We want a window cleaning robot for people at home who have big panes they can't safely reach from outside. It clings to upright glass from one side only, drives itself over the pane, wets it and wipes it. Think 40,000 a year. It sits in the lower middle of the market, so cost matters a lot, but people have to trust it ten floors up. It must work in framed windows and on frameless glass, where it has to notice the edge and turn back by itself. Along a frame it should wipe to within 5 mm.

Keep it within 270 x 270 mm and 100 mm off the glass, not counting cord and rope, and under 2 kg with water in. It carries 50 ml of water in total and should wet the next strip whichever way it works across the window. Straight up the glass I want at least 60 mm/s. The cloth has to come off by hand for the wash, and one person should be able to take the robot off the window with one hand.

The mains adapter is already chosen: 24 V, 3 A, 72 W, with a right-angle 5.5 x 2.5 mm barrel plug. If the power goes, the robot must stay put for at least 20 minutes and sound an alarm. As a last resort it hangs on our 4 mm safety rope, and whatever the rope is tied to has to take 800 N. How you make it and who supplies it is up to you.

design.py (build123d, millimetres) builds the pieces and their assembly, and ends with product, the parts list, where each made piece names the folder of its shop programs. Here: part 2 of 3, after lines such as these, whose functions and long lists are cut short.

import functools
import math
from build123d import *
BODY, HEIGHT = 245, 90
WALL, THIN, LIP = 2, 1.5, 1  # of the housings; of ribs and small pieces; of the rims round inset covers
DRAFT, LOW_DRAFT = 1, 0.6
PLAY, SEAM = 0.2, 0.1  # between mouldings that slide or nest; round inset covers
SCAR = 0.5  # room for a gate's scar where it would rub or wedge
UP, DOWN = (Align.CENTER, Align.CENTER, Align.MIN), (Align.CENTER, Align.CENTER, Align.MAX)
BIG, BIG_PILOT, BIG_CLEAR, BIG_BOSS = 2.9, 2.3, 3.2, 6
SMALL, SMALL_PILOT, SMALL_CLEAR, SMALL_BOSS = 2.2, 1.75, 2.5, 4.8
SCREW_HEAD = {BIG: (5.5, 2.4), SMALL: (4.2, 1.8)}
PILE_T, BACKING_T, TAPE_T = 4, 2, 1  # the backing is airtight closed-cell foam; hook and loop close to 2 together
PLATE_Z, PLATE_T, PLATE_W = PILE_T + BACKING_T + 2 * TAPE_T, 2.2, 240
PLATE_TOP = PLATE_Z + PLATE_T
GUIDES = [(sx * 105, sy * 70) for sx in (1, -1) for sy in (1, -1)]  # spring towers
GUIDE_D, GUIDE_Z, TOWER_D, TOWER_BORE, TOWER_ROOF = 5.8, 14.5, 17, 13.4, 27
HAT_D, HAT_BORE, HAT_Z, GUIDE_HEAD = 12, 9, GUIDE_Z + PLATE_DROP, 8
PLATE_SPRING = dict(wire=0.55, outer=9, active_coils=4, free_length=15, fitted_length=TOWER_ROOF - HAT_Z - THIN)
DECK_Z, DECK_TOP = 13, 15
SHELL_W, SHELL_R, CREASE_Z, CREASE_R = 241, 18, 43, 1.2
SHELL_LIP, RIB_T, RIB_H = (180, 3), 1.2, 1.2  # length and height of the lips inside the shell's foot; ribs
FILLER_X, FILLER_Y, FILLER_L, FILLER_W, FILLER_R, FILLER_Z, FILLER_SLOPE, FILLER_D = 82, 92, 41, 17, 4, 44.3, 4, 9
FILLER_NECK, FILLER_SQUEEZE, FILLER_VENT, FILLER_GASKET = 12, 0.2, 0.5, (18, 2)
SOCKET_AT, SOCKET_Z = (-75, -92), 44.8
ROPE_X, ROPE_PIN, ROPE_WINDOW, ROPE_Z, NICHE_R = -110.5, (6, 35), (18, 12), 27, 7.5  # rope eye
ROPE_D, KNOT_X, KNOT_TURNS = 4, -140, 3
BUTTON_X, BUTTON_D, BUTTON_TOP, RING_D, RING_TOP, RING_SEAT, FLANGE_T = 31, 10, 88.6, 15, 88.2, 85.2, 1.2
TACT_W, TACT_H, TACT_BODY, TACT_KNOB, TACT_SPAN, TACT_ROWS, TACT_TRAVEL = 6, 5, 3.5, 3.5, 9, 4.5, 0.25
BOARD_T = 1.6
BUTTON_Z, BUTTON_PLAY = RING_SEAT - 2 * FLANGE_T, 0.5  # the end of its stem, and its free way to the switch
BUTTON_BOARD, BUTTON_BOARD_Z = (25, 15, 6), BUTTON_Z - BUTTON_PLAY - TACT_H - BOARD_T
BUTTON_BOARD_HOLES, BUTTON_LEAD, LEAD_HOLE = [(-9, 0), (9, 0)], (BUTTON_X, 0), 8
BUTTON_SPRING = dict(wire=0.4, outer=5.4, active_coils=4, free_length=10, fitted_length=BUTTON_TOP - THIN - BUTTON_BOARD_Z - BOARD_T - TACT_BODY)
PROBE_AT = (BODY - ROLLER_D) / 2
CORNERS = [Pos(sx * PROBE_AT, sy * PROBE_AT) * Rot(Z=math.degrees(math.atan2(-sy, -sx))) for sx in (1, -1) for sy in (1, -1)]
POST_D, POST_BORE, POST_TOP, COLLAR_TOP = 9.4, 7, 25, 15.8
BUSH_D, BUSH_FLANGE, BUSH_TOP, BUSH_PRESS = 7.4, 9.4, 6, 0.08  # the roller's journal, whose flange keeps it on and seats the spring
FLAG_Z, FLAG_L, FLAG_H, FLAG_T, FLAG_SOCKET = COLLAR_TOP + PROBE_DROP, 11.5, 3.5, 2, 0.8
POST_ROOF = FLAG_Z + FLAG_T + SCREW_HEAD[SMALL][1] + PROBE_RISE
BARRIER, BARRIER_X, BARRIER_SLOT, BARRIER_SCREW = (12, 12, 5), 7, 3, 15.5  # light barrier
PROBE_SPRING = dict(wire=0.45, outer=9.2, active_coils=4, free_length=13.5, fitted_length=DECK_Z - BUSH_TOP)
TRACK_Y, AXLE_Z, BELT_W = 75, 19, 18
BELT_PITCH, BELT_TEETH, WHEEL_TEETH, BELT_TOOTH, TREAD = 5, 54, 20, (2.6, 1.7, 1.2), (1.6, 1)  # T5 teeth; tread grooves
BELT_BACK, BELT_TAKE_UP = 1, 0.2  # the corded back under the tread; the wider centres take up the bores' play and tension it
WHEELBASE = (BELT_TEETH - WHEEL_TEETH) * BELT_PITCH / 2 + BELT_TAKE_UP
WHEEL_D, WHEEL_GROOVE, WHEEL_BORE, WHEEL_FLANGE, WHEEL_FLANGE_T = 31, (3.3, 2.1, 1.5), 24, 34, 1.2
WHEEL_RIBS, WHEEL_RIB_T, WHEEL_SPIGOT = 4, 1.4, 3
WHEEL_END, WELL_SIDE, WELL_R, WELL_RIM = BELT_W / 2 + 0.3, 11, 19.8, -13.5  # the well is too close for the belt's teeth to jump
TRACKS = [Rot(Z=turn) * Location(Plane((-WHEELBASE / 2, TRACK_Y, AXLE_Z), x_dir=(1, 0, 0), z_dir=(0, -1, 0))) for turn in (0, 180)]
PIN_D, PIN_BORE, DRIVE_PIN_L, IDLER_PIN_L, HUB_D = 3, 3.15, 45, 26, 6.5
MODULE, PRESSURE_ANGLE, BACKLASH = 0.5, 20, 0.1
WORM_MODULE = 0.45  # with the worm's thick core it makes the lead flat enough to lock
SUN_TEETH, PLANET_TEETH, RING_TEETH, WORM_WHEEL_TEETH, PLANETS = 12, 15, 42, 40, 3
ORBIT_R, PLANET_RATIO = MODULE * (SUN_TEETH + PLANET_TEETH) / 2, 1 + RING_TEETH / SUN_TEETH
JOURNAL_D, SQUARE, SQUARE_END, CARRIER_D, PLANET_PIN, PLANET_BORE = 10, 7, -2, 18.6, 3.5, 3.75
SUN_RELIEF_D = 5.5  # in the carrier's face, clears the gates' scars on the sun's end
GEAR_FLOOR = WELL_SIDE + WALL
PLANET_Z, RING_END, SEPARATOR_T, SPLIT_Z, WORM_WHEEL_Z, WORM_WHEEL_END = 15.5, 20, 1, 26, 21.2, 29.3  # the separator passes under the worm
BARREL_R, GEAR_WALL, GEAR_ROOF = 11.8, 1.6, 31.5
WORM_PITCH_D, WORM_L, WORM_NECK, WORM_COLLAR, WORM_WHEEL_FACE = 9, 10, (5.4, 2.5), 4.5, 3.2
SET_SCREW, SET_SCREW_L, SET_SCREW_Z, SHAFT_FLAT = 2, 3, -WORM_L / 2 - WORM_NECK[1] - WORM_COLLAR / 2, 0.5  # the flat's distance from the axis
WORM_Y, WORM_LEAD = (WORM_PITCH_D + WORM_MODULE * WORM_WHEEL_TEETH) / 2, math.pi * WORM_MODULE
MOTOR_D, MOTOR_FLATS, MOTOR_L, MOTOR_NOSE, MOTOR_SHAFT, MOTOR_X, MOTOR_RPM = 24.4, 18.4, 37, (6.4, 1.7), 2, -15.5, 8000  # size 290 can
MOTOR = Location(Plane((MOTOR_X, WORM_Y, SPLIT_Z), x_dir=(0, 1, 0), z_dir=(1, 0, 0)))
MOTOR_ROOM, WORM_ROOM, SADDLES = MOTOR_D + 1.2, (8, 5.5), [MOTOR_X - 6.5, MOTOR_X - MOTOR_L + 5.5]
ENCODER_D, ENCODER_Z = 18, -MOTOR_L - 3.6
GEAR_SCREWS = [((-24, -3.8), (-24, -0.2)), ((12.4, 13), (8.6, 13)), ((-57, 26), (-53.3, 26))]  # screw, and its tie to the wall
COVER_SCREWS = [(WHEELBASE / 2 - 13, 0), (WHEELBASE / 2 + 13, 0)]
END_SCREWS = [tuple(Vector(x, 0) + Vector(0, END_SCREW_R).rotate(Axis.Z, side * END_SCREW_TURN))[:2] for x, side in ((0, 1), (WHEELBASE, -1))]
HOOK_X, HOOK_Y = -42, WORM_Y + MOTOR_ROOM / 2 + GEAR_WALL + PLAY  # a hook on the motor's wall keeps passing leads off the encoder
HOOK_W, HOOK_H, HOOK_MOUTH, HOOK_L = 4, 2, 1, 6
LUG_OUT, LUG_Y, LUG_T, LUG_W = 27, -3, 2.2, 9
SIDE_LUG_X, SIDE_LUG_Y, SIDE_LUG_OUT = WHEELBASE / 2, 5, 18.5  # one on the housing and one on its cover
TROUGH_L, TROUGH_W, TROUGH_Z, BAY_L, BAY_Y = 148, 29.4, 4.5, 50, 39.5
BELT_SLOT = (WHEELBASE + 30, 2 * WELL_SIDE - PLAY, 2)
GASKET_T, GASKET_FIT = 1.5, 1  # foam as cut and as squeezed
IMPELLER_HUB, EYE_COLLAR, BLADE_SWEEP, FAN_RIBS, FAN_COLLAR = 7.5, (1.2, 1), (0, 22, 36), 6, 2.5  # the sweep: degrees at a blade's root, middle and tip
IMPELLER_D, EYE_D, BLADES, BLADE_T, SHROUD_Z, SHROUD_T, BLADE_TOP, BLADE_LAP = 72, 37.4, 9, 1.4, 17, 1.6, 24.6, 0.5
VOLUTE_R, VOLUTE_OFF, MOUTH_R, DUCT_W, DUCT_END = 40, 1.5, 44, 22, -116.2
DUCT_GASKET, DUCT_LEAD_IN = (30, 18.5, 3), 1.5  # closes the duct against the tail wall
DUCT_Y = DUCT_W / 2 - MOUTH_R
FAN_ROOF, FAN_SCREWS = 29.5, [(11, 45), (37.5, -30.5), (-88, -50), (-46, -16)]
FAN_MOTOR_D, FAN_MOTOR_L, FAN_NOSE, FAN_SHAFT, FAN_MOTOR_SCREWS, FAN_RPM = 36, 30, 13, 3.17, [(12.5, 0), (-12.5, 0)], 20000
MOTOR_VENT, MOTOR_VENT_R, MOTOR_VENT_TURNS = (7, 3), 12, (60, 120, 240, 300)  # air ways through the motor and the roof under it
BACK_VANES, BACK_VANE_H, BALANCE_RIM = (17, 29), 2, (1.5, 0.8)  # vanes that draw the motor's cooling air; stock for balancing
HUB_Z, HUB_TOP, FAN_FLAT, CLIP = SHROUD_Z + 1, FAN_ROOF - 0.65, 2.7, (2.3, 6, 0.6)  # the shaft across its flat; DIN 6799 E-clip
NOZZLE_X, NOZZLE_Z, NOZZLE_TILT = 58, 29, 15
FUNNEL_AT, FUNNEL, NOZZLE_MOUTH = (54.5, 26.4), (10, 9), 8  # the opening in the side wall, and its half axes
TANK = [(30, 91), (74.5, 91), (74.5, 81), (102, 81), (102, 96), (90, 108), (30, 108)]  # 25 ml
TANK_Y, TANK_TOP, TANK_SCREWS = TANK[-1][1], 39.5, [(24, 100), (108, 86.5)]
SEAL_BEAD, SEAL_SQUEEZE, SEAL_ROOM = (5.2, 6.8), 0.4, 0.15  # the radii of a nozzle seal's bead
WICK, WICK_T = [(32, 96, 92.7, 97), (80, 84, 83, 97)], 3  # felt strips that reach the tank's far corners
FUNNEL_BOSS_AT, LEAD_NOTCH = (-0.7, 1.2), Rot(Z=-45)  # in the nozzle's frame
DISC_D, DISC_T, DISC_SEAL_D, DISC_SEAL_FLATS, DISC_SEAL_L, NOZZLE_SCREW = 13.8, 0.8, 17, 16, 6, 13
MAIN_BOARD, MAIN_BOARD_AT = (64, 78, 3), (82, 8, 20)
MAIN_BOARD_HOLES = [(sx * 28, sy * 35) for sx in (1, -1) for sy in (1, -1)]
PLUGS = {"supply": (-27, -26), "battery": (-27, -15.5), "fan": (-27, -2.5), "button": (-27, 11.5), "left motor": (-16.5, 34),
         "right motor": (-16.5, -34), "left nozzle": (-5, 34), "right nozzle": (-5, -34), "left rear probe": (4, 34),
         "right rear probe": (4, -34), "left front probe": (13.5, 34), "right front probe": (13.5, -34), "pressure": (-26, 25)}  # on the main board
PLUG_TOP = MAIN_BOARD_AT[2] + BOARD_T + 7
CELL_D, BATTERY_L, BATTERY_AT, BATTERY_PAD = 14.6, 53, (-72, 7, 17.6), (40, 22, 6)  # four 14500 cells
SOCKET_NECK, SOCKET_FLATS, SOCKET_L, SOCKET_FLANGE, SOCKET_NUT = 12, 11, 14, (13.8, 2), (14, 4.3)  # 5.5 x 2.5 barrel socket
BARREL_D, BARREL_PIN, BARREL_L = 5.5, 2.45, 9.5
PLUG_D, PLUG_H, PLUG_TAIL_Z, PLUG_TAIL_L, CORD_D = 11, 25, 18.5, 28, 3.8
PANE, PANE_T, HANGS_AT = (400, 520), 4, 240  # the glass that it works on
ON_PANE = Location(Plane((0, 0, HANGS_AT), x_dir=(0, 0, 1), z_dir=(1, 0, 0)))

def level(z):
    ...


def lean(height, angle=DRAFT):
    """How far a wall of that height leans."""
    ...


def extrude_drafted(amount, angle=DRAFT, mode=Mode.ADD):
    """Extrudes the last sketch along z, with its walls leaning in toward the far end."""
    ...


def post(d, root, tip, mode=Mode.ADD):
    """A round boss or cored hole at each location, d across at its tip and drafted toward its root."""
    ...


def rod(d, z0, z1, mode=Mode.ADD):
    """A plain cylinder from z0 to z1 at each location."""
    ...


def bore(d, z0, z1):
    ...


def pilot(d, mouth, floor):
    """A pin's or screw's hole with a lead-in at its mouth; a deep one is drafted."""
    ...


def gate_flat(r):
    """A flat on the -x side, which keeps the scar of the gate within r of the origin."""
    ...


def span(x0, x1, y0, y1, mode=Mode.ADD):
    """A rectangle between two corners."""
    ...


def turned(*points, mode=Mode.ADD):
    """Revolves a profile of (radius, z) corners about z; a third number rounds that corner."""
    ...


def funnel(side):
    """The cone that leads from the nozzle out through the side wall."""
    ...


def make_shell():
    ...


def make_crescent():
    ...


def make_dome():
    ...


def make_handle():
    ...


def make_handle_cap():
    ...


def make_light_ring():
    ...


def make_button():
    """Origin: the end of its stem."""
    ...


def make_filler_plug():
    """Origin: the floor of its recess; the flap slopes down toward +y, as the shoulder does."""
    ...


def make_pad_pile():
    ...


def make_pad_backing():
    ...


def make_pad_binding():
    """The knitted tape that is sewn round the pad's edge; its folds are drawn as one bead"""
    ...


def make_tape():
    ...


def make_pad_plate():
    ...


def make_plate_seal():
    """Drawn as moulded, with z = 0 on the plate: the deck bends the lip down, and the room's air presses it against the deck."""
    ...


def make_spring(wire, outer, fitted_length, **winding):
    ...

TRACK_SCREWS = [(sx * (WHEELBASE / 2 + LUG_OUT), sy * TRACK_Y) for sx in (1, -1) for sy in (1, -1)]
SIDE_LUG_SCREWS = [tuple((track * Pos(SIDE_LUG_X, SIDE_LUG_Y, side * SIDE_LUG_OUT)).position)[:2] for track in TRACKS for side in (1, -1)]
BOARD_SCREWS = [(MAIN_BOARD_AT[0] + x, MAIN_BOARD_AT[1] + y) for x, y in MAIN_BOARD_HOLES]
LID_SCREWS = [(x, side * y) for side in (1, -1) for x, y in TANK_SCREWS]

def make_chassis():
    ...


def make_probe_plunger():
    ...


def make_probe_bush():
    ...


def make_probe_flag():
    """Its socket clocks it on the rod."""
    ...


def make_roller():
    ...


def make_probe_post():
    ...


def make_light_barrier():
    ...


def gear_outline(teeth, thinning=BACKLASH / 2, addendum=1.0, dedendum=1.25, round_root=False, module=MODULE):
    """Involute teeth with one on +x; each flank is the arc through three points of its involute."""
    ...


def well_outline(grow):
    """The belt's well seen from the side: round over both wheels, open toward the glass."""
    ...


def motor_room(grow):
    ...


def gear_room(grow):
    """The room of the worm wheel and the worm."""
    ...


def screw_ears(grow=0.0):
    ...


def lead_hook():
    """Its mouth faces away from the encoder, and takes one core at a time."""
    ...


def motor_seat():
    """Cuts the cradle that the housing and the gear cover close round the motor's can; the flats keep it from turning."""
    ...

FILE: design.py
def side_lug(side):
    """Holds the middle of the trough up to its gasket against the vacuum; on the housing (side = 1) or on its cover (side = -1)."""
    root = WELL_SIDE + WALL
    with BuildPart() as lug:
        with BuildSketch(level(side * root)):
            span(SIDE_LUG_X - LUG_W / 2, SIDE_LUG_X + LUG_W / 2, SIDE_LUG_Y, SIDE_LUG_Y + LUG_T)
        extrude_drafted(side * (SIDE_LUG_OUT + LUG_W / 2 - root), LOW_DRAFT)
        with Locations(Pos(SIDE_LUG_X, SIDE_LUG_Y, side * SIDE_LUG_OUT) * Rot(X=90)):
            bore(BIG_CLEAR, -2 * LUG_T, LUG_T)
    return lug.part


def make_track_housing():
    lugs = [(-LUG_OUT, LUG_Y), (WHEELBASE + LUG_OUT, LUG_Y)]
    with BuildPart() as housing:
        with BuildSketch(level(WELL_SIDE)):  # the inner side plate
            add(well_outline(WALL))
            motor_room(GEAR_WALL + PLAY)
            gear_room(GEAR_WALL)
            screw_ears(PLAY)
            lead_hook()
            with Locations(*END_SCREWS):
                Circle(BIG_BOSS / 2 + 2 * PLAY)
            span(-LUG_OUT - LUG_W / 2, WHEELBASE + LUG_OUT + LUG_W / 2, LUG_Y, LUG_Y + LUG_T)
        extrude(amount=WALL)
        with BuildSketch(level(WELL_SIDE)):  # the wall round the belt, and a shoe behind each of its runs
            add(well_outline(WALL))
            add(well_outline(0), mode=Mode.SUBTRACT)
            for side in (1, -1):
                span(WHEEL_FLANGE / 2 + WALL, WHEELBASE - WHEEL_FLANGE / 2 - WALL, side * WELL_RIM, side * (WELL_RIM + WALL))
        extrude_drafted(-2 * WELL_SIDE, LOW_DRAFT)
        with BuildSketch(level(WELL_SIDE)):  # lugs
            span(-LUG_OUT - LUG_W / 2, -WELL_R - 1, LUG_Y, LUG_Y + LUG_T)
            span(WHEELBASE + WELL_R + 1, WHEELBASE + LUG_OUT + LUG_W / 2, LUG_Y, LUG_Y + LUG_T)
        extrude_drafted(-WELL_SIDE - LUG_W / 2, LOW_DRAFT)
        with Locations(*COVER_SCREWS, *END_SCREWS):
            post(BIG_BOSS, WELL_SIDE, -WELL_SIDE)
            pilot(BIG_PILOT, -WELL_SIDE, WELL_SIDE)
        with BuildSketch(level(GEAR_FLOOR)):  # the gearbox's and the motor's walls
            gear_room(GEAR_WALL)
            motor_room(GEAR_WALL + PLAY)
            screw_ears()
        extrude_drafted(SPLIT_Z - GEAR_FLOOR, LOW_DRAFT)
        with BuildSketch(level(GEAR_FLOOR)):
            lead_hook()
        extrude_drafted(HOOK_L, LOW_DRAFT)
        with BuildSketch(level(SPLIT_Z)):
            gear_room(0)
            motor_room(0)
            with Locations(*[(x, WORM_Y) for x in SADDLES]):
                Rectangle(THIN, MOTOR_ROOM + 1, mode=Mode.SUBTRACT)
        extrude_drafted(GEAR_FLOOR - SPLIT_Z, LOW_DRAFT, Mode.SUBTRACT)
        with BuildSketch(level(GEAR_FLOOR)):  # the ring gear
            Circle(BARREL_R + 1)
            add(gear_outline(RING_TEETH, -BACKLASH / 2, 1.2, 0.8), mode=Mode.SUBTRACT)
        extrude(amount=RING_END - GEAR_FLOOR)
        motor_seat()
        with Locations(*[screw for screw, tie in GEAR_SCREWS]):
            pilot(SMALL_PILOT, SPLIT_Z, GEAR_FLOOR)
        bore(JOURNAL_D + PLAY + SEAM, WELL_SIDE, GEAR_FLOOR)
        with Locations((WHEELBASE, 0)):
            rod(HUB_D, GEAR_FLOOR, GEAR_FLOOR + THIN)
            pilot(PIN_D, WELL_SIDE, IDLER_PIN_L / 2 + SEAM)
        with Locations(*[Pos(*lug) * Rot(X=90) for lug in lugs]):
            bore(BIG_CLEAR, -2 * LUG_T, LUG_T)
        add(side_lug(1))
    return housing.part


def make_track_cover():
    face, back, draft = -WELL_SIDE, -WELL_SIDE - WALL, lean(2 * WELL_SIDE, LOW_DRAFT)
    with BuildPart() as cover:
        with BuildSketch(level(face)):
            add(well_outline(WALL - draft))
            with Locations(*END_SCREWS):
                Circle(BIG_BOSS / 2 + PLAY)
        extrude(amount=-WALL)
        with BuildSketch(level(face)):  # a tongue under the housing's wall carries the load of the axle pins
            add(well_outline(draft - SEAM))
            add(well_outline(draft - SEAM - RIB_T), mode=Mode.SUBTRACT)
            span(-BODY, BODY, WELL_RIM, WELL_R / 2, Mode.SUBTRACT)
        extrude(amount=LIP)
        add(side_lug(-1))
        with Locations((0, 0), (WHEELBASE, 0)):
            rod(HUB_D, back, back - THIN)
            pilot(PIN_D, face, -IDLER_PIN_L / 2 - SEAM)
        with Locations(*COVER_SCREWS):  # sockets that locate it on the housing's bosses
            rod(BIG_BOSS + 3, face, face + THIN)
            bore(BIG_BOSS + PLAY, face, face + THIN)
        with Locations(*COVER_SCREWS, *END_SCREWS):
            bore(BIG_CLEAR, back, face)
    return cover.part


def make_gear_cover():
    motor_roof = SPLIT_Z + MOTOR_FLATS / 2 + 1
    with BuildPart() as cover:
        with BuildSketch(level(SPLIT_Z)):
            gear_room(GEAR_WALL)
        extrude_drafted(GEAR_ROOF + GEAR_WALL - SPLIT_Z)
        with BuildSketch(level(SPLIT_Z)):
            motor_room(GEAR_WALL + PLAY)
        extrude_drafted(motor_roof + GEAR_WALL - SPLIT_Z)
        with BuildSketch(level(SPLIT_Z)):
            screw_ears()
        extrude(amount=WALL)
        with BuildSketch(level(SPLIT_Z)):
            gear_room(0)
        extrude_drafted(GEAR_ROOF - SPLIT_Z, mode=Mode.SUBTRACT)
        with BuildSketch(level(SPLIT_Z)):
            motor_room(0)
            with Locations(*[(x, WORM_Y) for x in SADDLES]):
                Rectangle(THIN, MOTOR_ROOM + 1, mode=Mode.SUBTRACT)
        extrude_drafted(motor_roof - SPLIT_Z, LOW_DRAFT, Mode.SUBTRACT)
        motor_seat()
        rod(HUB_D, WORM_WHEEL_END + PLAY, GEAR_ROOF + GEAR_WALL + 1)
        pilot(PIN_D, WORM_WHEEL_END + PLAY, DRIVE_PIN_L - IDLER_PIN_L / 2 + SEAM)
        with Locations(*[screw for screw, tie in GEAR_SCREWS]):
            bore(SMALL_CLEAR, SPLIT_Z, SPLIT_Z + WALL)
    return cover.part


def axle_bore(z0, z1):
    """A running bore: a plain land in the middle, drafted toward both ends."""
    middle = (z0 + z1) / 2
    bore(PIN_BORE, z0, z1)
    post(PIN_BORE, z0, middle - PIN_D, Mode.SUBTRACT)
    post(PIN_BORE, z1, middle + PIN_D, Mode.SUBTRACT)


def make_worm():
    """One start, right hand; drawn on the motor's axis, with z = 0 in the middle of the thread."""
    pitch_r, slope = WORM_PITCH_D / 2, math.tan(math.radians(PRESSURE_ANGLE))
    tip, root = pitch_r + WORM_MODULE, pitch_r - 1.2 * WORM_MODULE
    half = lambda r: WORM_LEAD / 4 + BACKLASH / 4 + (r - pitch_r) * slope
    with BuildPart(mode=Mode.PRIVATE) as groove:
        with BuildSketch(Plane.XZ):
            Polygon(*[(r, side * half(r)) for r, side in ((root, -1), (tip + 0.1, -1), (tip + 0.1, 1), (root, 1))], align=None)
        sweep(path=Edge.make_helix(WORM_LEAD, WORM_LEAD, pitch_r), is_frenet=True)
    with BuildPart() as worm:
        end, neck, collar = WORM_L / 2, WORM_NECK[0] / 2, -WORM_L / 2 - WORM_NECK[1]
        turned((0, collar), (neck, collar), (neck, -end), (tip, -end), (tip, end - 0.7), (root - 0.1, end), (0, end))
        for turn in range(-4, 5):
            add(Pos(Z=(turn - 0.5) * WORM_LEAD) * groove.part, mode=Mode.SUBTRACT)
        rod(2 * tip, collar - WORM_COLLAR, collar)
        bore(MOTOR_SHAFT, collar - WORM_COLLAR, end)
        with Locations(Pos(Z=SET_SCREW_Z) * Rot(Y=90)):
            bore(SET_SCREW, -tip, tip)  # M2, tapped right through
    return worm.part


def make_worm_wheel():
    pitch_r, low, high = WORM_MODULE * WORM_WHEEL_TEETH / 2, SPLIT_Z - WORM_WHEEL_FACE / 2, SPLIT_Z + WORM_WHEEL_FACE / 2
    twist = math.degrees(WORM_MODULE / WORM_PITCH_D / pitch_r)  # degrees a millimetre
    web = WORM_WHEEL_Z + WALL
    with BuildPart() as wheel:
        for z in (low, high):  # right-hand helical teeth, at the worm's lead angle of 2.9 degrees; the backlash comes off the worm
            with BuildSketch(level(z)):
                add(gear_outline(WORM_WHEEL_TEETH, thinning=0, dedendum=1.4, round_root=True, module=WORM_MODULE), rotation=twist * (z - SPLIT_Z))
        loft(ruled=True)
        rod(2 * (pitch_r - LIP), WORM_WHEEL_Z, low)
        post(2 * (pitch_r - 2.3), high, web, Mode.SUBTRACT)
        post(HUB_D, web, WORM_WHEEL_END)
        with BuildSketch(level(PLANET_Z)):  # the sun gear
            add(gear_outline(SUN_TEETH, dedendum=1.15))
        extrude(amount=WORM_WHEEL_Z - PLANET_Z)
        axle_bore(PLANET_Z, WORM_WHEEL_END)
    return wheel.part


def make_planet():
    with BuildPart() as planet:
        with BuildSketch(level(PLANET_Z)):
            add(gear_outline(PLANET_TEETH, addendum=0.9))
        extrude(amount=RING_END - SCAR - PLANET_Z)
        bore(PLANET_BORE, PLANET_Z, RING_END)
    return planet.part


def make_separator():
    with BuildPart() as separator:
        rod(2 * (BARREL_R - PLAY), 0, SEPARATOR_T)
        bore(MODULE * (SUN_TEETH + 2) + 0.6, 0, SEPARATOR_T)
        gate_flat(BARREL_R - PLAY)
    return separator.part


def make_carrier():
    back, front = GEAR_FLOOR + PLAY, PLANET_Z - PLAY
    with BuildPart() as carrier:
        rod(CARRIER_D, back, front)
        with PolarLocations(ORBIT_R, PLANETS):
            rod(PLANET_PIN, front, RING_END - PLAY)
        rod(JOURNAL_D, WELL_SIDE - PLAY, back)
        with BuildSketch(level(WELL_SIDE - PLAY)):
            RectangleRounded(SQUARE, SQUARE, 0.5)
        extrude_drafted(SQUARE_END - WELL_SIDE + PLAY, LOW_DRAFT)
        axle_bore(SQUARE_END, front)
        bore(SUN_RELIEF_D, front - SCAR, front)
    return carrier.part


@functools.cache
def toothed_wheel():
    """Rim, inner flange, ribs and hub of a T5 wheel, cored from the outer side."""
    mouth, floor, deep = WHEEL_GROOVE
    with BuildPart() as wheel:
        with BuildSketch(level(WHEEL_END)):
            Circle(WHEEL_D / 2 + lean(WHEEL_END, LOW_DRAFT))  # at its size under the middle of the belt
            with PolarLocations(WHEEL_D / 2, WHEEL_TEETH):
                Polygon((-deep, -floor / 2), (deep, floor / 2 - mouth), (deep, mouth - floor / 2), (-deep, floor / 2), align=None, mode=Mode.SUBTRACT)
        extrude_drafted(-2 * WHEEL_END, LOW_DRAFT)
        rod(WHEEL_FLANGE, WHEEL_END, WHEEL_END + WHEEL_FLANGE_T)
        post(WHEEL_BORE - 2 * lean(2 * WHEEL_END, LOW_DRAFT), -WHEEL_END, WHEEL_END - 0.6, Mode.SUBTRACT)
        with BuildSketch(level(WHEEL_END)):
            with PolarLocations((WHEEL_BORE + HUB_D) / 4, WHEEL_RIBS):
                Rectangle((WHEEL_BORE - HUB_D) / 2 + 2, WHEEL_RIB_T)
        extrude_drafted(SQUARE_END - WHEEL_END, LOW_DRAFT)
        post(HUB_D, WHEEL_END, PLAY - WELL_SIDE)
    return wheel.part


def make_drive_wheel():
    with BuildPart() as wheel:
        add(toothed_wheel())
        with BuildSketch(level(WHEEL_END)):
            RectangleRounded(SQUARE + 4, SQUARE + 4, 2)
        extrude_drafted(SQUARE_END - WALL - WHEEL_END, LOW_DRAFT)
        rod(JOURNAL_D + 2, WHEEL_END, WELL_SIDE - PLAY)
        with BuildSketch(level(WELL_SIDE - PLAY)):  # the socket for the carrier's square
            RectangleRounded(SQUARE + PLAY, SQUARE + PLAY, 0.5)
        extrude_drafted(SQUARE_END - WELL_SIDE, LOW_DRAFT, Mode.SUBTRACT)
        bore(PIN_BORE, -WELL_SIDE, SQUARE_END)
    return wheel.part


def make_idler():
    with BuildPart() as idler:
        add(toothed_wheel())
        rod(HUB_D, WHEEL_END, WELL_SIDE - PLAY)
        axle_bore(-WELL_SIDE, WELL_SIDE)
    return idler.part


def make_wheel_cover():
    """The outer flange: its spigot slips into the rim, and the track cover shuts it in."""
    hub, spigot, back, end = HUB_D / 2 + PLAY, WHEEL_BORE / 2 - PLAY, -WHEEL_END - WHEEL_FLANGE_T, WHEEL_SPIGOT - WHEEL_END
    with BuildPart() as cover:
        turned((hub, back), (WHEEL_FLANGE / 2, back), (WHEEL_FLANGE / 2, -WHEEL_END), (spigot, -WHEEL_END), (spigot, end - 0.5),
               (spigot - 0.3, end), (spigot - RIB_T, end), (spigot - RIB_T, -WHEEL_END), (hub, -WHEEL_END))
    return cover.part


def belt_places(radius):
    """A place at each tooth of the belt, x pointing outward."""
    straight, places = round(WHEELBASE / BELT_PITCH), []
    for half in (Location(), Pos(WHEELBASE, 0) * Rot(Z=180)):
        places += [half * Pos(k * WHEELBASE / straight, radius) * Rot(Z=90) for k in range(1, straight + 1)]
        places += [half * Rot(Z=90 + k * 360 / WHEEL_TEETH) * Pos(radius, 0) for k in range(WHEEL_TEETH // 2)]
    return places


def make_timing_belt():
    """T5, with its cords on the wheels' pitch line."""
    root, tip, deep = BELT_TOOTH
    with BuildPart() as belt:
        with BuildSketch():
            with Locations((WHEELBASE / 2, 0)):
                SlotCenterToCenter(WHEELBASE, WHEEL_D + 2 * BELT_BACK)
                SlotCenterToCenter(WHEELBASE, WHEEL_D, mode=Mode.SUBTRACT)
            with Locations(*belt_places(WHEEL_D / 2)):
                Polygon((-deep, -tip / 2), (0, -root / 2), (PLAY, 0), (0, root / 2), (-deep, tip / 2), align=None)
        extrude(amount=BELT_W / 2, both=True)
    return belt.part


def make_track_belt():
    """The soft tread, which is cured onto the timing belt's back."""
    with BuildPart() as belt:
        with BuildSketch():
            with Locations((WHEELBASE / 2, 0)):
                SlotCenterToCenter(WHEELBASE, 2 * AXLE_Z)
                SlotCenterToCenter(WHEELBASE, WHEEL_D + 2 * BELT_BACK, mode=Mode.SUBTRACT)
            with Locations(*belt_places(AXLE_Z)):
                Rectangle(2 * TREAD[1], TREAD[0], mode=Mode.SUBTRACT)
        extrude(amount=BELT_W / 2, both=True)
    return belt.part


def make_track_gasket():
    with BuildPart() as gasket:
        with BuildSketch():
            RectangleRounded(WHEELBASE + 2 * (WELL_R + WALL) + 1, TROUGH_W - 1, 1)
            RectangleRounded(*BELT_SLOT, mode=Mode.SUBTRACT)
        extrude(amount=GASKET_T)
    return gasket.part


def make_drive_motor():
    """Origin: the can's front; the shaft points to +z."""
    r, nose = MOTOR_D / 2, MOTOR_NOSE[0] / 2
    with BuildPart() as motor:
        turned((0, -MOTOR_L - 2), (nose, -MOTOR_L - 2), (nose, -MOTOR_L), (r, -MOTOR_L), (r, 0, 1), (nose, 0), (nose, MOTOR_NOSE[1]), (0, MOTOR_NOSE[1]))
        Box(2 * MOTOR_D, MOTOR_FLATS, 3 * MOTOR_L, mode=Mode.INTERSECT)
        with Locations((0, 0, -MOTOR_L)), GridLocations(13, 0, 2, 1):
            Box(0.5, 2, -MOTOR_L - ENCODER_Z - 1.2, align=DOWN)  # terminals
        bore(MOTOR_SHAFT + SEAM, -MOTOR_L - 2, MOTOR_NOSE[1])
    return motor.part


def make_drive_motor_shaft():
    end = WORM_L / 2 - MOTOR_X
    with BuildPart() as shaft:
        rod(MOTOR_SHAFT - 0.02, ENCODER_Z - 4.5, end)
        with Locations((SHAFT_FLAT, 0, MOTOR_NOSE[1] + WALL)):
            Box(MOTOR_SHAFT, MOTOR_SHAFT, end, align=(Align.MIN, Align.CENTER, Align.MIN), mode=Mode.SUBTRACT)  # the flat for the set screw
        rod(4, MOTOR_NOSE[1] + SEAM, MOTOR_NOSE[1] + 0.6)  # the ring that locates it in the ball bearing
        rod(10, ENCODER_Z - 4.2, ENCODER_Z - 1.7)  # the encoder's magnet
    return shaft.part


def make_encoder():
    with BuildPart() as encoder:
        rod(ENCODER_D, ENCODER_Z, ENCODER_Z + 1.2)
        with Locations((0, 0, ENCODER_Z)):
            with PolarLocations(7, 2, -135, 90, endpoint=True):
                Box(1.5, 3, 3.5, align=DOWN)  # Hall sensors
            with Locations((0, 7.3)):
                Box(9, 3.4, 4.5, align=DOWN)  # the lead's socket
        bore(4, ENCODER_Z, ENCODER_Z + 1.2)
    return encoder.part


# ---- Fan

def volute(grow, z):
    """The fan's scroll and its duct to the tail in plan, inside the wall at grow = 0."""
    centre = VOLUTE_OFF + VOLUTE_R - MOUTH_R
    with BuildSketch(level(z)) as scroll:
        with Locations((centre, 0)):
            Circle(MOUTH_R + grow)
        span(centre, BODY, -BODY, 0, Mode.INTERSECT)
        with Locations((VOLUTE_OFF, 0)):
            Circle(VOLUTE_R + grow)
        span(DUCT_END - (0 if grow > 0 else 5), centre, -MOUTH_R - grow, DUCT_W - MOUTH_R + grow)
    return scroll.sketch


def motor_vents():
    for turn in MOTOR_VENT_TURNS:
        with Locations(Rot(Z=turn) * Pos(MOTOR_VENT_R, 0)):
            SlotOverall(*MOTOR_VENT, rotation=90)


def make_fan_housing():
    top = FAN_ROOF + WALL
    with BuildPart() as housing:
        with BuildSketch(level(FAN_ROOF)):
            add(Pos(Z=-FAN_ROOF) * volute(WALL, FAN_ROOF))
            with Locations(*FAN_SCREWS):
                Circle(BIG_BOSS / 2 + 2.5)
                Circle(BIG_CLEAR / 2, mode=Mode.SUBTRACT)
        extrude(amount=WALL)
        add(volute(WALL, FAN_ROOF) - volute(0, FAN_ROOF))
        extrude_drafted(DECK_TOP + GASKET_FIT - FAN_ROOF, LOW_DRAFT)
        with BuildSketch(level(top)):  # a collar round the motor, and ribs out from it
            with PolarLocations((VOLUTE_R + FAN_MOTOR_D / 2) / 2, FAN_RIBS):
                Rectangle(VOLUTE_R - FAN_MOTOR_D / 2, RIB_T)
            Circle(FAN_MOTOR_D / 2 + PLAY + THIN)
            Circle(FAN_MOTOR_D / 2 + PLAY, mode=Mode.SUBTRACT)
        extrude(amount=FAN_COLLAR)
        with BuildSketch(Plane.XZ.offset(-DUCT_Y)):  # a flange at the duct's mouth, with a lead-in for the shell's gasket
            with Locations((DUCT_END, top)):
                Polygon((0, 0), (WALL, 0), (WALL, FAN_COLLAR), (DUCT_LEAD_IN, FAN_COLLAR), (0, FAN_COLLAR - DUCT_LEAD_IN), align=None)
        extrude(amount=DUCT_W / 2 + WALL, both=True)
        with BuildSketch(level(top)):
            motor_vents()
        extrude(amount=-WALL, mode=Mode.SUBTRACT)
        bore(FAN_NOSE + SEAM, FAN_ROOF, top)
        with Locations(*FAN_MOTOR_SCREWS):
            bore(BIG_CLEAR, FAN_ROOF, top)
    return housing.part


def make_fan_gasket():
    with BuildPart() as gasket:
        extrude(volute(WALL + 0.7, 0) - volute(-0.7, 0), amount=GASKET_T)
    return gasket.part


def make_duct_gasket():
    """Origin: the middle of its foot, on the tail wall."""
    width, height, thickness = DUCT_GASKET
    with BuildPart() as gasket:
        with BuildSketch() as arch:
            span(-width / 2, width / 2, 0, height)
            span(-DUCT_W / 2, DUCT_W / 2, 0, FAN_ROOF - DECK_TOP, Mode.SUBTRACT)
            fillet(arch.vertices(), 0.5)
        extrude(amount=thickness)
    return gasket.part


def blades():
    """Backward-curved blades; the fan turns clockwise seen from the motor."""
    inner, outer = EYE_D / 2 + 2, IMPELLER_D / 2 - 1.7
    path = [Vector(r, 0).rotate(Axis.Z, angle) for r, angle in zip((inner, (inner + outer) / 2, outer), BLADE_SWEEP)]
    with PolarLocations(0, BLADES):
        SlotArc(Edge.make_three_point_arc(*path), BLADE_T)


def shaft_flat(z):
    """What the flat takes off the fan's shaft."""
    with BuildSketch(level(z)) as flat:
        span(FAN_FLAT - FAN_SHAFT / 2, FAN_SHAFT * 0.6, -FAN_SHAFT / 2, FAN_SHAFT / 2)
    return flat.sketch


def make_impeller():
    """Welded to its shroud and pressed on the motor, it is spun and balanced to G6.3 by nipping the rim on its back."""
    back, (root, tip) = BLADE_TOP + SHROUD_T, BACK_VANES
    with BuildPart() as impeller:
        rod(IMPELLER_D, BLADE_TOP, back + BALANCE_RIM[1])
        bore(IMPELLER_D - 2 * BALANCE_RIM[0], back, back + BALANCE_RIM[1])
        with BuildSketch(level(back)):
            with PolarLocations((root + tip) / 2, BLADES):
                SlotOverall(tip - root, RIB_T)
        extrude_drafted(BACK_VANE_H, LOW_DRAFT)
        with BuildSketch(level(BLADE_TOP)):
            blades()
        extrude_drafted(SHROUD_Z + SHROUD_T - BLADE_LAP - BLADE_TOP, LOW_DRAFT)
        post(IMPELLER_HUB, BLADE_TOP, HUB_Z)
        rod(IMPELLER_HUB, BLADE_TOP, HUB_TOP)
        pilot(FAN_SHAFT - 0.03, HUB_TOP, HUB_TOP - 1)
        bore(FAN_SHAFT - 0.03, HUB_TOP, HUB_Z)
        extrude(shaft_flat(HUB_Z), amount=HUB_TOP - 1 - HUB_Z)
    return impeller.part


def make_impeller_shroud():
    top, collar, foot = SHROUD_Z + SHROUD_T, EYE_D / 2 + EYE_COLLAR[0], SHROUD_Z - EYE_COLLAR[1]
    with BuildPart() as shroud:
        turned((EYE_D / 2, foot), (collar, foot), (collar, SHROUD_Z), (IMPELLER_D / 2, SHROUD_Z), (IMPELLER_D / 2, top), (EYE_D / 2, top, 0.8))
        with BuildSketch(level(top)):  # grooves that locate the blades for welding
            blades()
        extrude(amount=-BLADE_LAP, mode=Mode.SUBTRACT)
    return shroud.part

def make_fan_motor():
    """Origin: the face that seats on the housing; the shaft points to -z."""
    r = FAN_MOTOR_D / 2
    with BuildPart() as motor:
        turned((0, -WALL), (FAN_NOSE / 2, -WALL), (FAN_NOSE / 2, 0), (r, 0, 1), (r, FAN_MOTOR_L - 2, 1.5), (FAN_NOSE / 2, FAN_MOTOR_L - 2),
               (FAN_NOSE / 2, FAN_MOTOR_L, 0.5), (0, FAN_MOTOR_L))
        with BuildSketch(level(FAN_MOTOR_L - 2)):  # the cooling air passes between the windings
            motor_vents()
        extrude(amount=-FAN_MOTOR_L, mode=Mode.SUBTRACT)
        bore(FAN_SHAFT + SEAM, -WALL, FAN_MOTOR_L)
        with Locations(*FAN_MOTOR_SCREWS):
            bore(3, 0, 5)
    return motor.part


def make_fan_motor_shaft():
    groove = HUB_Z - FAN_ROOF - WALL
    end = groove - 2
    with BuildPart() as shaft:
        rod(FAN_SHAFT, end, FAN_MOTOR_L + 1)
        extrude(shaft_flat(end), amount=HUB_TOP - 0.8 - FAN_ROOF - WALL - end, mode=Mode.SUBTRACT)
        bore(2 * FAN_SHAFT, groove - CLIP[2] - 0.05, groove)  # the groove for the impeller's clip
        rod(CLIP[0], groove - CLIP[2] - 0.05, groove)
        rod(6, -WALL - 0.6, -WALL - SEAM)  # circlips
        rod(6, FAN_MOTOR_L + SEAM, FAN_MOTOR_L + 0.6)
    return shaft.part


def make_impeller_clip():
    groove, outside, thickness = CLIP
    with BuildPart() as clip:
        with BuildSketch():
            Circle(outside / 2)
            Circle(groove / 2, mode=Mode.SUBTRACT)
            span(0, outside, -0.42 * groove, 0.42 * groove, Mode.SUBTRACT)
        extrude(amount=thickness)
    return clip.part


# ---- Sprays

NOZZLE = Location(Plane((NOZZLE_X, TANK_Y, NOZZLE_Z), x_dir=(1, 0, 0), z_dir=(0, 1, 0)))  # y points to the glass
NOZZLE_SCREWS, SLANT = [(NOZZLE_SCREW, 0), (-NOZZLE_SCREW, 0)], Rot(X=-NOZZLE_TILT)


def tank_outline(inset, z):
    with BuildSketch(level(z)) as outline:
        Polygon(*TANK, align=None)
        fillet(outline.vertices(), 3)
        if inset:
            offset(amount=-inset)
    return outline.sketch


def make_tank(side):
    with BuildPart() as socket:
        with BuildSketch(level(DISC_SEAL_L)):
            Circle(DISC_SEAL_D / 2 + PLAY + lean(DISC_SEAL_L))
            Rectangle(DISC_SEAL_FLATS + PLAY + 2 * lean(DISC_SEAL_L), 2 * DISC_SEAL_D, mode=Mode.INTERSECT)
        extrude_drafted(-DISC_SEAL_L)
    with BuildPart() as tank:
        add(tank_outline(0, TANK_TOP))
        extrude_drafted(DECK_TOP - TANK_TOP, LOW_DRAFT)
        with Locations(NOZZLE):  # the socket for the nozzle, and bosses for its cap
            post(DISC_SEAL_D + 3, -1, DISC_SEAL_L)
            with Locations(*NOZZLE_SCREWS):
                post(SMALL_BOSS - 0.4, -1, DISC_SEAL_L)
                pilot(SMALL_PILOT, DISC_SEAL_L, 0.2)
            add(socket.part, mode=Mode.SUBTRACT)
            bore(NOZZLE_MOUTH + SEAM, -WALL - 1, 0)
            with Locations(LEAD_NOTCH * Pos(DISC_SEAL_D / 2, 0, DISC_SEAL_L)):  # a notch for the disc's leads
                Box(5, 2, 3, align=DOWN, mode=Mode.SUBTRACT)
        add(tank_outline(THIN, TANK_TOP))
        extrude_drafted(DECK_TOP + THIN - TANK_TOP, LOW_DRAFT, Mode.SUBTRACT)
        if side < 0:
            mirror(about=Plane.XZ, mode=Mode.REPLACE)
    return tank.part


def make_tank_lid(side):
    with BuildPart() as lid:
        with BuildSketch(level(TANK_TOP)):
            add(tank_outline(0, 0))
            for x, y in TANK_SCREWS:
                with Locations((x, y)):
                    Circle(BIG_BOSS / 2 + 0.5)
                span(x, x + math.copysign(8, NOZZLE_X - x), y - BIG_BOSS / 2 - 0.5, y + BIG_BOSS / 2 + 0.5)
            with Locations(*TANK_SCREWS):
                Circle(BIG_CLEAR / 2, mode=Mode.SUBTRACT)
        extrude(amount=THIN)
        extrude(tank_outline(THIN + SEAM, TANK_TOP) - tank_outline(THIN + SEAM + LIP, TANK_TOP), amount=-THIN)  # the tongue that is welded in
        with Locations((FILLER_X, FILLER_Y)):
            post(FILLER_NECK, TANK_TOP + THIN, FILLER_Z)  # flush with the recess, so that drips run into the tank
            pilot(FILLER_D - 2 * FILLER_SQUEEZE, FILLER_Z, TANK_TOP)
        if side < 0:
            mirror(about=Plane.XZ, mode=Mode.REPLACE)
    return lid.part


def make_filler_gasket():
    """Round a tank's neck; the shell squeezes it by a third, so that spilt water stays outside."""
    with BuildPart() as gasket:
        rod(FILLER_GASKET[0], 0, FILLER_GASKET[1])
        bore(FILLER_NECK, 0, FILLER_GASKET[1])
    return gasket.part


def make_nozzle_seal():
    r, lip, (inner, outer) = DISC_SEAL_D / 2, NOZZLE_MOUTH / 2, SEAL_BEAD
    face, bead, end = DISC_SEAL_L / 2 - SEAL_ROOM, DISC_SEAL_L / 2 + SEAL_SQUEEZE, DISC_SEAL_L / 2 + THIN
    with BuildPart() as seal:
        turned((lip - 1.1, -face), (r, -face), (r, face), (outer, face), (outer - 0.3, bead), (inner + 0.3, bead), (inner, face), (lip, face),
               (lip, end, 0.4), (lip - 1.1, end, 0.4))
        Box(DISC_SEAL_FLATS, 2 * DISC_SEAL_D, 2 * DISC_SEAL_L, mode=Mode.INTERSECT)
        split(bisect_by=Plane(SLANT))
        with Locations(SLANT):
            bore(DISC_D, 0, DISC_T / 2)
    return seal.part


def make_wick():
    """Feeds the disc whichever way up the robot is; its tongue is gripped in the inner seal and presses on the disc."""
    with BuildPart() as wick:
        with BuildSketch() as outline:
            for strip in WICK:
                span(*strip)
            span(NOZZLE_X - 2.6, NOZZLE_X + 2.6, WICK[0][2], TANK_Y + DISC_SEAL_L / 2 - SEAM)
            fillet(outline.vertices(), 1)
        extrude(amount=WICK_T)
    return wick.part


def make_piezo_disc():
    with BuildPart() as disc:
        rod(DISC_D, -DISC_T / 2, DISC_T / 2)
        bore(0.8, -DISC_T / 2, DISC_T / 2)
    return disc.part


def make_nozzle_cap(side):
    """Clamps the seal and carries the inner part of the funnel; in the nozzle's frame."""
    front = SHELL_W / 2 - WALL - lean(CREASE_Z - DECK_TOP) - PLAY - TANK_Y
    with BuildPart() as cap:
        with BuildSketch(level(DISC_SEAL_L)):
            Circle(DISC_SEAL_D / 2 + THIN)
            SlotCenterToCenter(2 * NOZZLE_SCREW, SMALL_BOSS + 1)
            with Locations(*NOZZLE_SCREWS):
                Circle(SMALL_CLEAR / 2, mode=Mode.SUBTRACT)
        extrude(amount=THIN)
        with Locations(FUNNEL_BOSS_AT):
            rod(DISC_SEAL_D + 1, DISC_SEAL_L, front)
        add(NOZZLE.inverse() * funnel(1), mode=Mode.SUBTRACT)
        bore(NOZZLE_MOUTH + PLAY, DISC_SEAL_L, front)
        if side < 0:
            mirror(about=Plane.XZ, mode=Mode.REPLACE)
    return cap.part


# ---- Electrics and standard parts

def make_board(size, holes):
    with BuildPart() as board:
        with BuildSketch():
            RectangleRounded(*size)
            with Locations(*holes):
                Circle(SMALL_CLEAR / 2, mode=Mode.SUBTRACT)
        extrude(amount=BOARD_T)
    return board.part


def make_main_board():
    return make_board(MAIN_BOARD, MAIN_BOARD_HOLES)


def make_button_board():
    return make_board(BUTTON_BOARD, BUTTON_BOARD_HOLES)


def make_tact_switch():
    with BuildPart() as body:
        Box(TACT_W, TACT_W, TACT_BODY, align=UP)
        with GridLocations(0, TACT_ROWS, 1, 2):
            Box(TACT_SPAN, 0.7, 0.3, align=UP)
        bore(TACT_KNOB + PLAY, TACT_BODY - 0.8 - TACT_TRAVEL, TACT_BODY)
    return body.part


def make_tact_switch_knob():
    with BuildPart() as knob:
        rod(TACT_KNOB, TACT_BODY - 0.8, TACT_H)
    return knob.part


def make_battery():
    with BuildPart() as pack:
        with BuildSketch(Plane.YZ):
            RectangleRounded(2 * CELL_D, 2 * CELL_D, CELL_D / 2 - 0.3, align=(Align.CENTER, Align.MIN))
        extrude(amount=BATTERY_L / 2, both=True)
        fillet(pack.faces().filter_by(Axis.X).edges(), 1.2)
    return pack.part


def make_battery_pad():
    with BuildPart() as pad:
        with BuildSketch():
            RectangleRounded(*BATTERY_PAD[:2], 2)
        extrude(amount=BATTERY_PAD[2])
    return pad.part


def make_dc_socket():
    """Origin: the seat of its flange."""
    flange_d, flange_t = SOCKET_FLANGE
    with BuildPart() as socket:
        rod(SOCKET_NECK, -SOCKET_L, 0)
        Box(2 * SOCKET_NECK, SOCKET_FLATS, 2 * SOCKET_L, mode=Mode.INTERSECT)
        rod(flange_d, 0, flange_t)
        chamfer(socket.edges().group_by(Axis.Z)[-1], 0.5)
        bore(6.3, flange_t - 10, flange_t)
        rod(BARREL_PIN, flange_t - 10, flange_t - 1)
        with Locations((0, 0, -SOCKET_L)), GridLocations(0, 4, 1, 3):
            Box(2.2, 0.4, 4.5, align=DOWN)  # solder tags
    return socket.part


def make_dc_socket_nut():
    with BuildPart() as nut:
        with BuildSketch():
            RegularPolygon(SOCKET_NUT[0] / 2, 6, major_radius=False)
            Circle(SOCKET_NECK / 2, mode=Mode.SUBTRACT)
        extrude(amount=-SOCKET_NUT[1])
    return nut.part


def make_dc_plug():
    """Origin: its shoulder on the socket's flange; the ribbed tail points to -x."""
    r = PLUG_D / 2
    with BuildPart() as plug:
        turned((0, 0), (r, 0, 0.5), (r, PLUG_H, 1), (0, PLUG_H))
        rod(BARREL_D, -BARREL_L, 0)
        bore(BARREL_PIN, -BARREL_L, 0)
        with Locations(Pos(Z=PLUG_TAIL_Z) * Rot(Y=-90)):
            rod(PLUG_D - 0.4, 0, PLUG_TAIL_L / 2)
            rod(PLUG_D - 4, 0, PLUG_TAIL_L)
            for rib in range(4):
                start = PLUG_TAIL_L / 2 + 1.2 + 3.5 * rib
                rod(PLUG_D - 0.8 - 0.5 * rib, start, start + 2.3)
    return plug.part


def make_screw(d, length, head=None):
    """Pan head, thread-forming; with head, a washer head of that diameter."""
    head_d, head_h = SCREW_HEAD[d]
    r, rim = d / 2, head_d / 2
    collar = [(head / 2, 0), (head / 2, 0.7), (rim, 0.7)] if head else [(rim, 0)]
    with BuildPart() as screw:
        turned((0, -length), (0.2 * r, -length), (r, 0.8 * d - length), (r, 0), *collar, (rim, head_h, 0.4 * head_h), (0, head_h))
        with Locations((0, 0, head_h)), PolarLocations(0, 2, 0, 180):
            Box(d, 0.22 * d, head_h / 2, align=DOWN, mode=Mode.SUBTRACT)
    return screw.part


def make_motor_screw():
    with BuildPart() as screw:
        turned((0, -6), (1.2, -6), (1.5, -5.6), (1.5, 0), (2.8, 0), (2.8, 2.4, 1.2), (0, 2.4))
    return screw.part


def make_set_screw():
    r = SET_SCREW / 2
    with BuildPart() as screw:
        turned((0, -SET_SCREW_L), (r / 2, -SET_SCREW_L), (r, r / 2 - SET_SCREW_L), (r, 0), (0, 0))
        with BuildSketch():
            RegularPolygon(0.45, 6, major_radius=False)
        extrude(amount=-SET_SCREW_L / 2, mode=Mode.SUBTRACT)
    return screw.part


def make_pin(d, length):
    with BuildPart() as pin:
        rod(d, 0, length)
        chamfer(pin.edges().filter_by(GeomType.CIRCLE), d / 10)
    return pin.part


def make_pane():
    with BuildPart() as pane:
        Box(PANE_T, *PANE, align=(Align.MAX, Align.CENTER, Align.MIN))
    return pane.part


# ---- Places, leads and the product

FLIP = Rot(X=180)
SIDES = {"left": 1, "right": -1}
SEALS = [NOZZLE, Pos(2 * NOZZLE_X, 0) * Rot(Z=180) * NOZZLE]
NOZZLE_CAPS = [SEALS[0], SEALS[1] * Rot(Z=180)]
SWITCH_Z = BUTTON_BOARD_Z + BOARD_T
SOCKET = Pos(*SOCKET_AT, SOCKET_Z)
TAIL_WALL = Pos(WALL - SHELL_W / 2, DUCT_Y, DECK_TOP) * Rot(Y=DRAFT) * Location(Plane.YZ)
LEAD_X = 105.5  # at the idlers' corners leads pass along the end walls; at the motors' corners they lie in the hooks
HOOK_AT, HOOK_Z = WHEELBASE / 2 - HOOK_X, AXLE_Z + HOOK_Y + HOOK_H / 2
POLES, MOTOR_CORES = ["red", "black"], ["red", "white", "black", "blue", "yellow", "green"]
OUT, IN = [1, 0, 0], [-1, 0, 0]  # away from the glass and toward it


def point(*at, frame=Location()):
    """A point of the robot, on the pane."""
    return [round(v, 3) for v in (ON_PANE * frame * Pos(*at)).position]


def way(*along, frame=Location()):
    """A direction of the robot, on the pane."""
    return [round(v, 4) for v in (Vector((ON_PANE * frame * Pos(*along)).position) - (ON_PANE * frame).position).normalized()]


def copies(name, *numbers):
    """Names of copies: all up to one number, or from the first number to the second."""
    first, last = numbers if len(numbers) == 2 else (1, *numbers)
    return [f"{name}-{k}" for k in range(first, last + 1)]


def put(names, direction=OUT, travel=60):
    return {"put": [names] if isinstance(names, str) else names, "from": direction, "travel": travel}


def loom(d, colours, *corners):
    """Cores of diameter d in a round bundle, straight from corner to corner, with bends of 3.3 times its width."""
    corners = [Vector(c) for c in corners]
    ways = [(b - a).normalized() for a, b in zip(corners, corners[1:])]
    radius = d / 2 / math.sin(math.pi / len(colours)) if len(colours) > 1 else 0
    aside = Plane(corners[0], z_dir=ways[0]).x_dir * radius
    stations = [(corners[0], ways[0], aside)]
    for corner, before, after in zip(corners[1:], ways, ways[1:]):
        angle = before.get_angle(after)
        back = 3.3 * (2 * radius + d) * math.tan(math.radians(angle) / 2)
        stations.append((corner - before * back, before, aside))
        aside = aside.rotate(Axis((0, 0, 0), before.cross(after)), angle)
        stations.append((corner + after * back, after, aside))
    stations.append((corners[-1], ways[-1], aside))
    core = lambda turn: [["robot", point(*(at + aside.rotate(Axis((0, 0, 0), along), turn))), way(*along)] for at, along, aside in stations]
    return [{"d": d, "finish": f"{colour} plastic", "through": core(360 * k / len(colours))} for k, colour in enumerate(colours)]


def plugged(name, z):
    """The last two corners of a lead: over its plug at height z, and down into it."""
    x, y = MAIN_BOARD_AT[0] + PLUGS[name][0], MAIN_BOARD_AT[1] + PLUGS[name][1]
    return (x, y, z), (x, y, PLUG_TOP)


def probe_lead(sx, sy, *onward):
    """From a light barrier along the end wall to the spring tower."""
    start = (Pos(PROBE_AT, PROBE_AT) * Rot(Z=225) * Pos(BARRIER_SCREW + 1.5, BARRIER[1] / 2, POST_ROOF - BARRIER[2] / 2)).position
    corners = [tuple(start), tuple(start + Vector(7, -7, 0)), (114, 78, 33)]
    return loom(0.75, [*POLES, "yellow"], *[(sx * x, sy * y, z) for x, y, z in corners], *onward)


def nozzle_lead(sy, *onward):
    """From a piezo disc round the tank."""
    start = (NOZZLE * Pos(Z=DISC_SEAL_L / 2) * SLANT * LEAD_NOTCH * Pos(DISC_D / 2 - 0.5, 0)).position
    corners = [tuple(start), tuple(start + Vector(5.5, 0.3, 5.5)), (96, 112.5, 37), (114.5, 94, 37), (114.5, 78, 38)]
    return loom(0.7, POLES, *[(x, sy * y, z) for x, y, z in corners], *onward)


def knot():
    """The rope's end: wound round the standing part, then in at the window, round the pin and out again."""
    r, eye, pitch, stations = ROPE_D + SEAM, (ROPE_PIN[0] + ROPE_D) / 2 + SEAM, ROPE_D + 2 * SEAM, []
    for quarter in range(4 * KNOT_TURNS + 1):
        across = Vector(0, r, 0).rotate(Axis.X, 90 * quarter)
        along = Vector(1, 0, 0).cross(across) + Vector(pitch / (2 * math.pi), 0, 0)
        stations.append((Vector(KNOT_X + pitch * quarter / 4, 0, ROPE_Z) + across, along))
    return [*stations, ((ROPE_X - 8, r, ROPE_Z), (1, 0, 0)), ((ROPE_X, eye, ROPE_Z), (1, 0, 0)), ((ROPE_X + eye, 0, ROPE_Z), (0, -1, 0)),
            ((ROPE_X, -eye, ROPE_Z), (-1, 0, 0)), ((KNOT_X + pitch * KNOT_TURNS, 0, ROPE_Z), (-1, 0, 0)), ((KNOT_X - pitch, 0, ROPE_Z), (-1, 0, 0))]


def hanging(d, finish, *stations):
    """A cord that leaves the robot and hangs down to the floor."""
    through = [["robot", point(*at), way(*along)] for at, along in stations]
    x, y, z = through[-1][1]
    return {"d": d, "finish": finish, "through": [*through, ["pane", [x * 0.7, y + 10, 25], [0, 0.2, -1]], ["pane", [x * 0.7, y + 45, d / 2], [0, 1, 0]]]}


if __name__ == "__main__":
    big = {length: make_screw(BIG, length) for length in (9.5, 16)}
    small = {length: make_screw(SMALL, length) for length in (6.5, 9.5, 13)}
    crescent, filler_plug, guide_screw, motor_screw = make_crescent(), make_filler_plug(), make_screw(BIG, 9.5, GUIDE_HEAD), make_motor_screw()
    plate_spring, probe_spring, tape, wick = make_spring(**PLATE_SPRING), make_spring(**PROBE_SPRING), make_tape(), make_wick()
    plunger, flag, roller, probe_post, barrier = make_probe_plunger(), make_probe_flag(), make_roller(), make_probe_post(), make_light_barrier()
    housing, track_cover, gear_cover, track_gasket = make_track_housing(), make_track_cover(), make_gear_cover(), make_track_gasket()
    worm, worm_wheel, planet, separator, carrier = make_worm(), make_worm_wheel(), make_planet(), make_separator(), make_carrier()
    drive_wheel, idler, wheel_cover, belt, timing_belt = make_drive_wheel(), make_idler(), make_wheel_cover(), make_track_belt(), make_timing_belt()
    bush, filler_gasket = make_probe_bush(), make_filler_gasket()
    drive_pin, idler_pin, set_screw = make_pin(PIN_D, DRIVE_PIN_L), make_pin(PIN_D, IDLER_PIN_L), make_set_screw()
    motor, motor_shaft, encoder, nozzle_seal, disc = make_drive_motor(), make_drive_motor_shaft(), make_encoder(), make_nozzle_seal(), make_piezo_disc()
    corners, tracks = [ON_PANE * c for c in CORNERS], [ON_PANE * t for t in TRACKS]
    fan_seat = ON_PANE * Pos(Z=FAN_ROOF + WALL)

    assembly = Compound(children=[
        Location() * make_pane(),  # Window pane-1
        ON_PANE * make_chassis(),  # Chassis-1
        ON_PANE * make_shell(),  # Shell-1
        *[ON_PANE * Rot(Z=turn) * crescent for turn in (0, 180)],  # Crescent cover
        ON_PANE * make_dome(),  # Dome-1
        ON_PANE * make_handle(),  # Handle-1
        ON_PANE * make_handle_cap(),  # Handle cap-1
        ON_PANE * Pos(BUTTON_X, 0, RING_SEAT) * make_light_ring(),  # Light ring-1
        ON_PANE * Pos(BUTTON_X, 0, BUTTON_Z) * make_button(),  # Button-1
        ON_PANE * Pos(BUTTON_X, 0, SWITCH_Z + TACT_BODY) * make_spring(**BUTTON_SPRING),  # Button spring-1
        ON_PANE * Pos(BUTTON_X, 0, BUTTON_BOARD_Z) * make_button_board(),  # Button board-1
        ON_PANE * Pos(BUTTON_X, 0, SWITCH_Z) * make_tact_switch(),  # Tact switch-1
        ON_PANE * Pos(BUTTON_X, 0, SWITCH_Z) * make_tact_switch_knob(),  # Tact switch knob-1
        *[ON_PANE * Pos(FILLER_X, s * FILLER_Y, FILLER_Z) * Rot(Z=90 - 90 * s) * filler_plug for s in (1, -1)],  # Filler plug
        ON_PANE * make_pad_pile(),  # Pad pile-1
        ON_PANE * Pos(Z=PILE_T) * make_pad_backing(),  # Pad backing-1
        ON_PANE * Pos(Z=PILE_T) * make_pad_binding(),  # Pad binding-1
        ON_PANE * Pos(Z=PILE_T + BACKING_T) * tape,  # Loop tape-1
        ON_PANE * Pos(Z=PLATE_Z - TAPE_T) * tape,  # Hook tape-1
        ON_PANE * make_pad_plate(),  # Pad plate-1
        ON_PANE * Pos(Z=PLATE_TOP) * make_plate_seal(),  # Plate seal-1
        *[ON_PANE * Pos(*at, HAT_Z + THIN) * plate_spring for at in GUIDES],  # Plate spring
        *[ON_PANE * Pos(*at, GUIDE_Z) * FLIP * guide_screw for at in GUIDES],  # Guide screw
        *[c * plunger for c in corners],  # Probe plunger
        *[c * bush for c in corners],  # Probe bush
        *[c * Pos(Z=FLAG_Z) * flag for c in corners],  # Probe flag
        *[c * Pos(Z=FLAG_Z + FLAG_T) * small[6.5] for c in corners],  # Flag screw
        *[c * roller for c in corners],  # Corner roller
        *[c * Pos(Z=BUSH_TOP) * probe_spring for c in corners],  # Probe spring
        *[c * probe_post for c in corners],  # Probe post
        *[c * Pos(Z=POST_ROOF) * barrier for c in corners],  # Light barrier
        *[c * Pos(BARRIER_SCREW, 0, POST_TOP) * small[13] for c in corners],  # Post screw
        *[t * housing for t in tracks],  # Track housing
        *[t * track_cover for t in tracks],  # Track cover
        *[t * gear_cover for t in tracks],  # Gear cover
        *[t * MOTOR * motor for t in tracks],  # Drive motor
        *[t * MOTOR * motor_shaft for t in tracks],  # Drive motor shaft
        *[t * MOTOR * encoder for t in tracks],  # Encoder board
        *[t * MOTOR * Pos(Z=-MOTOR_X) * worm for t in tracks],  # Worm
        *[t * MOTOR * Pos(SHAFT_FLAT + SET_SCREW_L, 0, SET_SCREW_Z - MOTOR_X) * Rot(Y=90) * set_screw for t in tracks],  # Worm screw
        *[t * worm_wheel for t in tracks],  # Worm wheel
        *[t * Pos(Z=RING_END) * separator for t in tracks],  # Separator
        *[t * Rot(Z=k * 360 / PLANETS) * Pos(X=ORBIT_R) * planet for t in tracks for k in range(PLANETS)],  # Planet
        *[t * carrier for t in tracks],  # Planet carrier
        *[t * drive_wheel for t in tracks],  # Drive wheel
        *[t * Pos(X=WHEELBASE) * idler for t in tracks],  # Idler
        *[t * Pos(X=x) * wheel_cover for t in tracks for x in (0, WHEELBASE)],  # Wheel cover
        *[t * timing_belt for t in tracks],  # Timing belt
        *[t * belt for t in tracks],  # Track belt
        *[t * Pos(Z=-IDLER_PIN_L / 2) * drive_pin for t in tracks],  # Drive pin
        *[t * Pos(WHEELBASE, 0, -IDLER_PIN_L / 2) * idler_pin for t in tracks],  # Idler pin
        *[t * Pos(*at, -WELL_SIDE - WALL) * FLIP * big[9.5] for t in tracks for at in COVER_SCREWS + END_SCREWS],  # Track cover screw
        *[t * Pos(*at, SPLIT_Z + WALL) * small[9.5] for t in tracks for at, tie in GEAR_SCREWS],  # Gear cover screw
        *[ON_PANE * Pos(0, s * TRACK_Y, TROUGH_Z) * track_gasket for s in (1, -1)],  # Track gasket
        *[ON_PANE * Pos(*at, AXLE_Z + LUG_Y + LUG_T) * big[9.5] for at in TRACK_SCREWS],  # Track screw
        *[ON_PANE * Pos(*at, AXLE_Z + SIDE_LUG_Y + LUG_T) * big[9.5] for at in SIDE_LUG_SCREWS],  # Track screw
        ON_PANE * make_fan_housing(),  # Fan housing-1
        ON_PANE * Pos(Z=DECK_TOP) * make_fan_gasket(),  # Fan gasket-1
        ON_PANE * TAIL_WALL * make_duct_gasket(),  # Duct gasket-1
        ON_PANE * make_impeller(),  # Impeller-1
        ON_PANE * make_impeller_shroud(),  # Impeller shroud-1
        ON_PANE * Pos(Z=HUB_Z - CLIP[2]) * make_impeller_clip(),  # Impeller clip-1
        fan_seat * make_fan_motor(),  # Fan motor-1
        fan_seat * make_fan_motor_shaft(),  # Fan motor shaft-1
        *[ON_PANE * Pos(*at, FAN_ROOF) * FLIP * motor_screw for at in FAN_MOTOR_SCREWS],  # Fan motor screw
        *[fan_seat * Pos(*at) * big[9.5] for at in FAN_SCREWS],  # Fan screw
        ON_PANE * make_tank(1),  # Left tank-1
        ON_PANE * make_tank(-1),  # Right tank-1
        ON_PANE * make_tank_lid(1),  # Left tank lid-1
        ON_PANE * make_tank_lid(-1),  # Right tank lid-1
        *[ON_PANE * Pos(FILLER_X, s * FILLER_Y, TANK_TOP + THIN) * filler_gasket for s in (1, -1)],  # Filler gasket
        ON_PANE * NOZZLE_CAPS[0] * make_nozzle_cap(1),  # Left nozzle cap-1
        ON_PANE * NOZZLE_CAPS[1] * make_nozzle_cap(-1),  # Right nozzle cap-1
        *[ON_PANE * at * Pos(Z=DISC_SEAL_L / 2) * half * nozzle_seal for at in SEALS for half in (FLIP, Location())],  # Nozzle seal
        *[ON_PANE * at * Pos(Z=DISC_SEAL_L / 2) * SLANT * disc for at in SEALS],  # Piezo disc
        *[ON_PANE * Pos(Z=NOZZLE_Z) * side * Pos(Z=-WICK_T / 2) * wick for side in (Location(), FLIP)],  # Wick
        *[ON_PANE * seal * Pos(*at, DISC_SEAL_L + THIN) * small[6.5] for seal in SEALS for at in NOZZLE_SCREWS],  # Nozzle screw
        *[ON_PANE * Pos(*at, TANK_TOP + THIN) * big[9.5] for at in LID_SCREWS],  # Tank screw
        ON_PANE * Pos(*MAIN_BOARD_AT) * make_main_board(),  # Main board-1
        *[ON_PANE * Pos(*at, MAIN_BOARD_AT[2] + BOARD_T) * small[6.5] for at in BOARD_SCREWS],  # Main board screw
        *[ON_PANE * Pos(BUTTON_X + x, y, SWITCH_Z) * small[6.5] for x, y in BUTTON_BOARD_HOLES],  # Button board screw
        ON_PANE * Pos(*BATTERY_AT) * make_battery(),  # Battery-1
        ON_PANE * Pos(*BATTERY_AT) * Pos(Z=2 * CELL_D) * make_battery_pad(),  # Battery pad-1
        ON_PANE * SOCKET * make_dc_socket(),  # DC socket-1
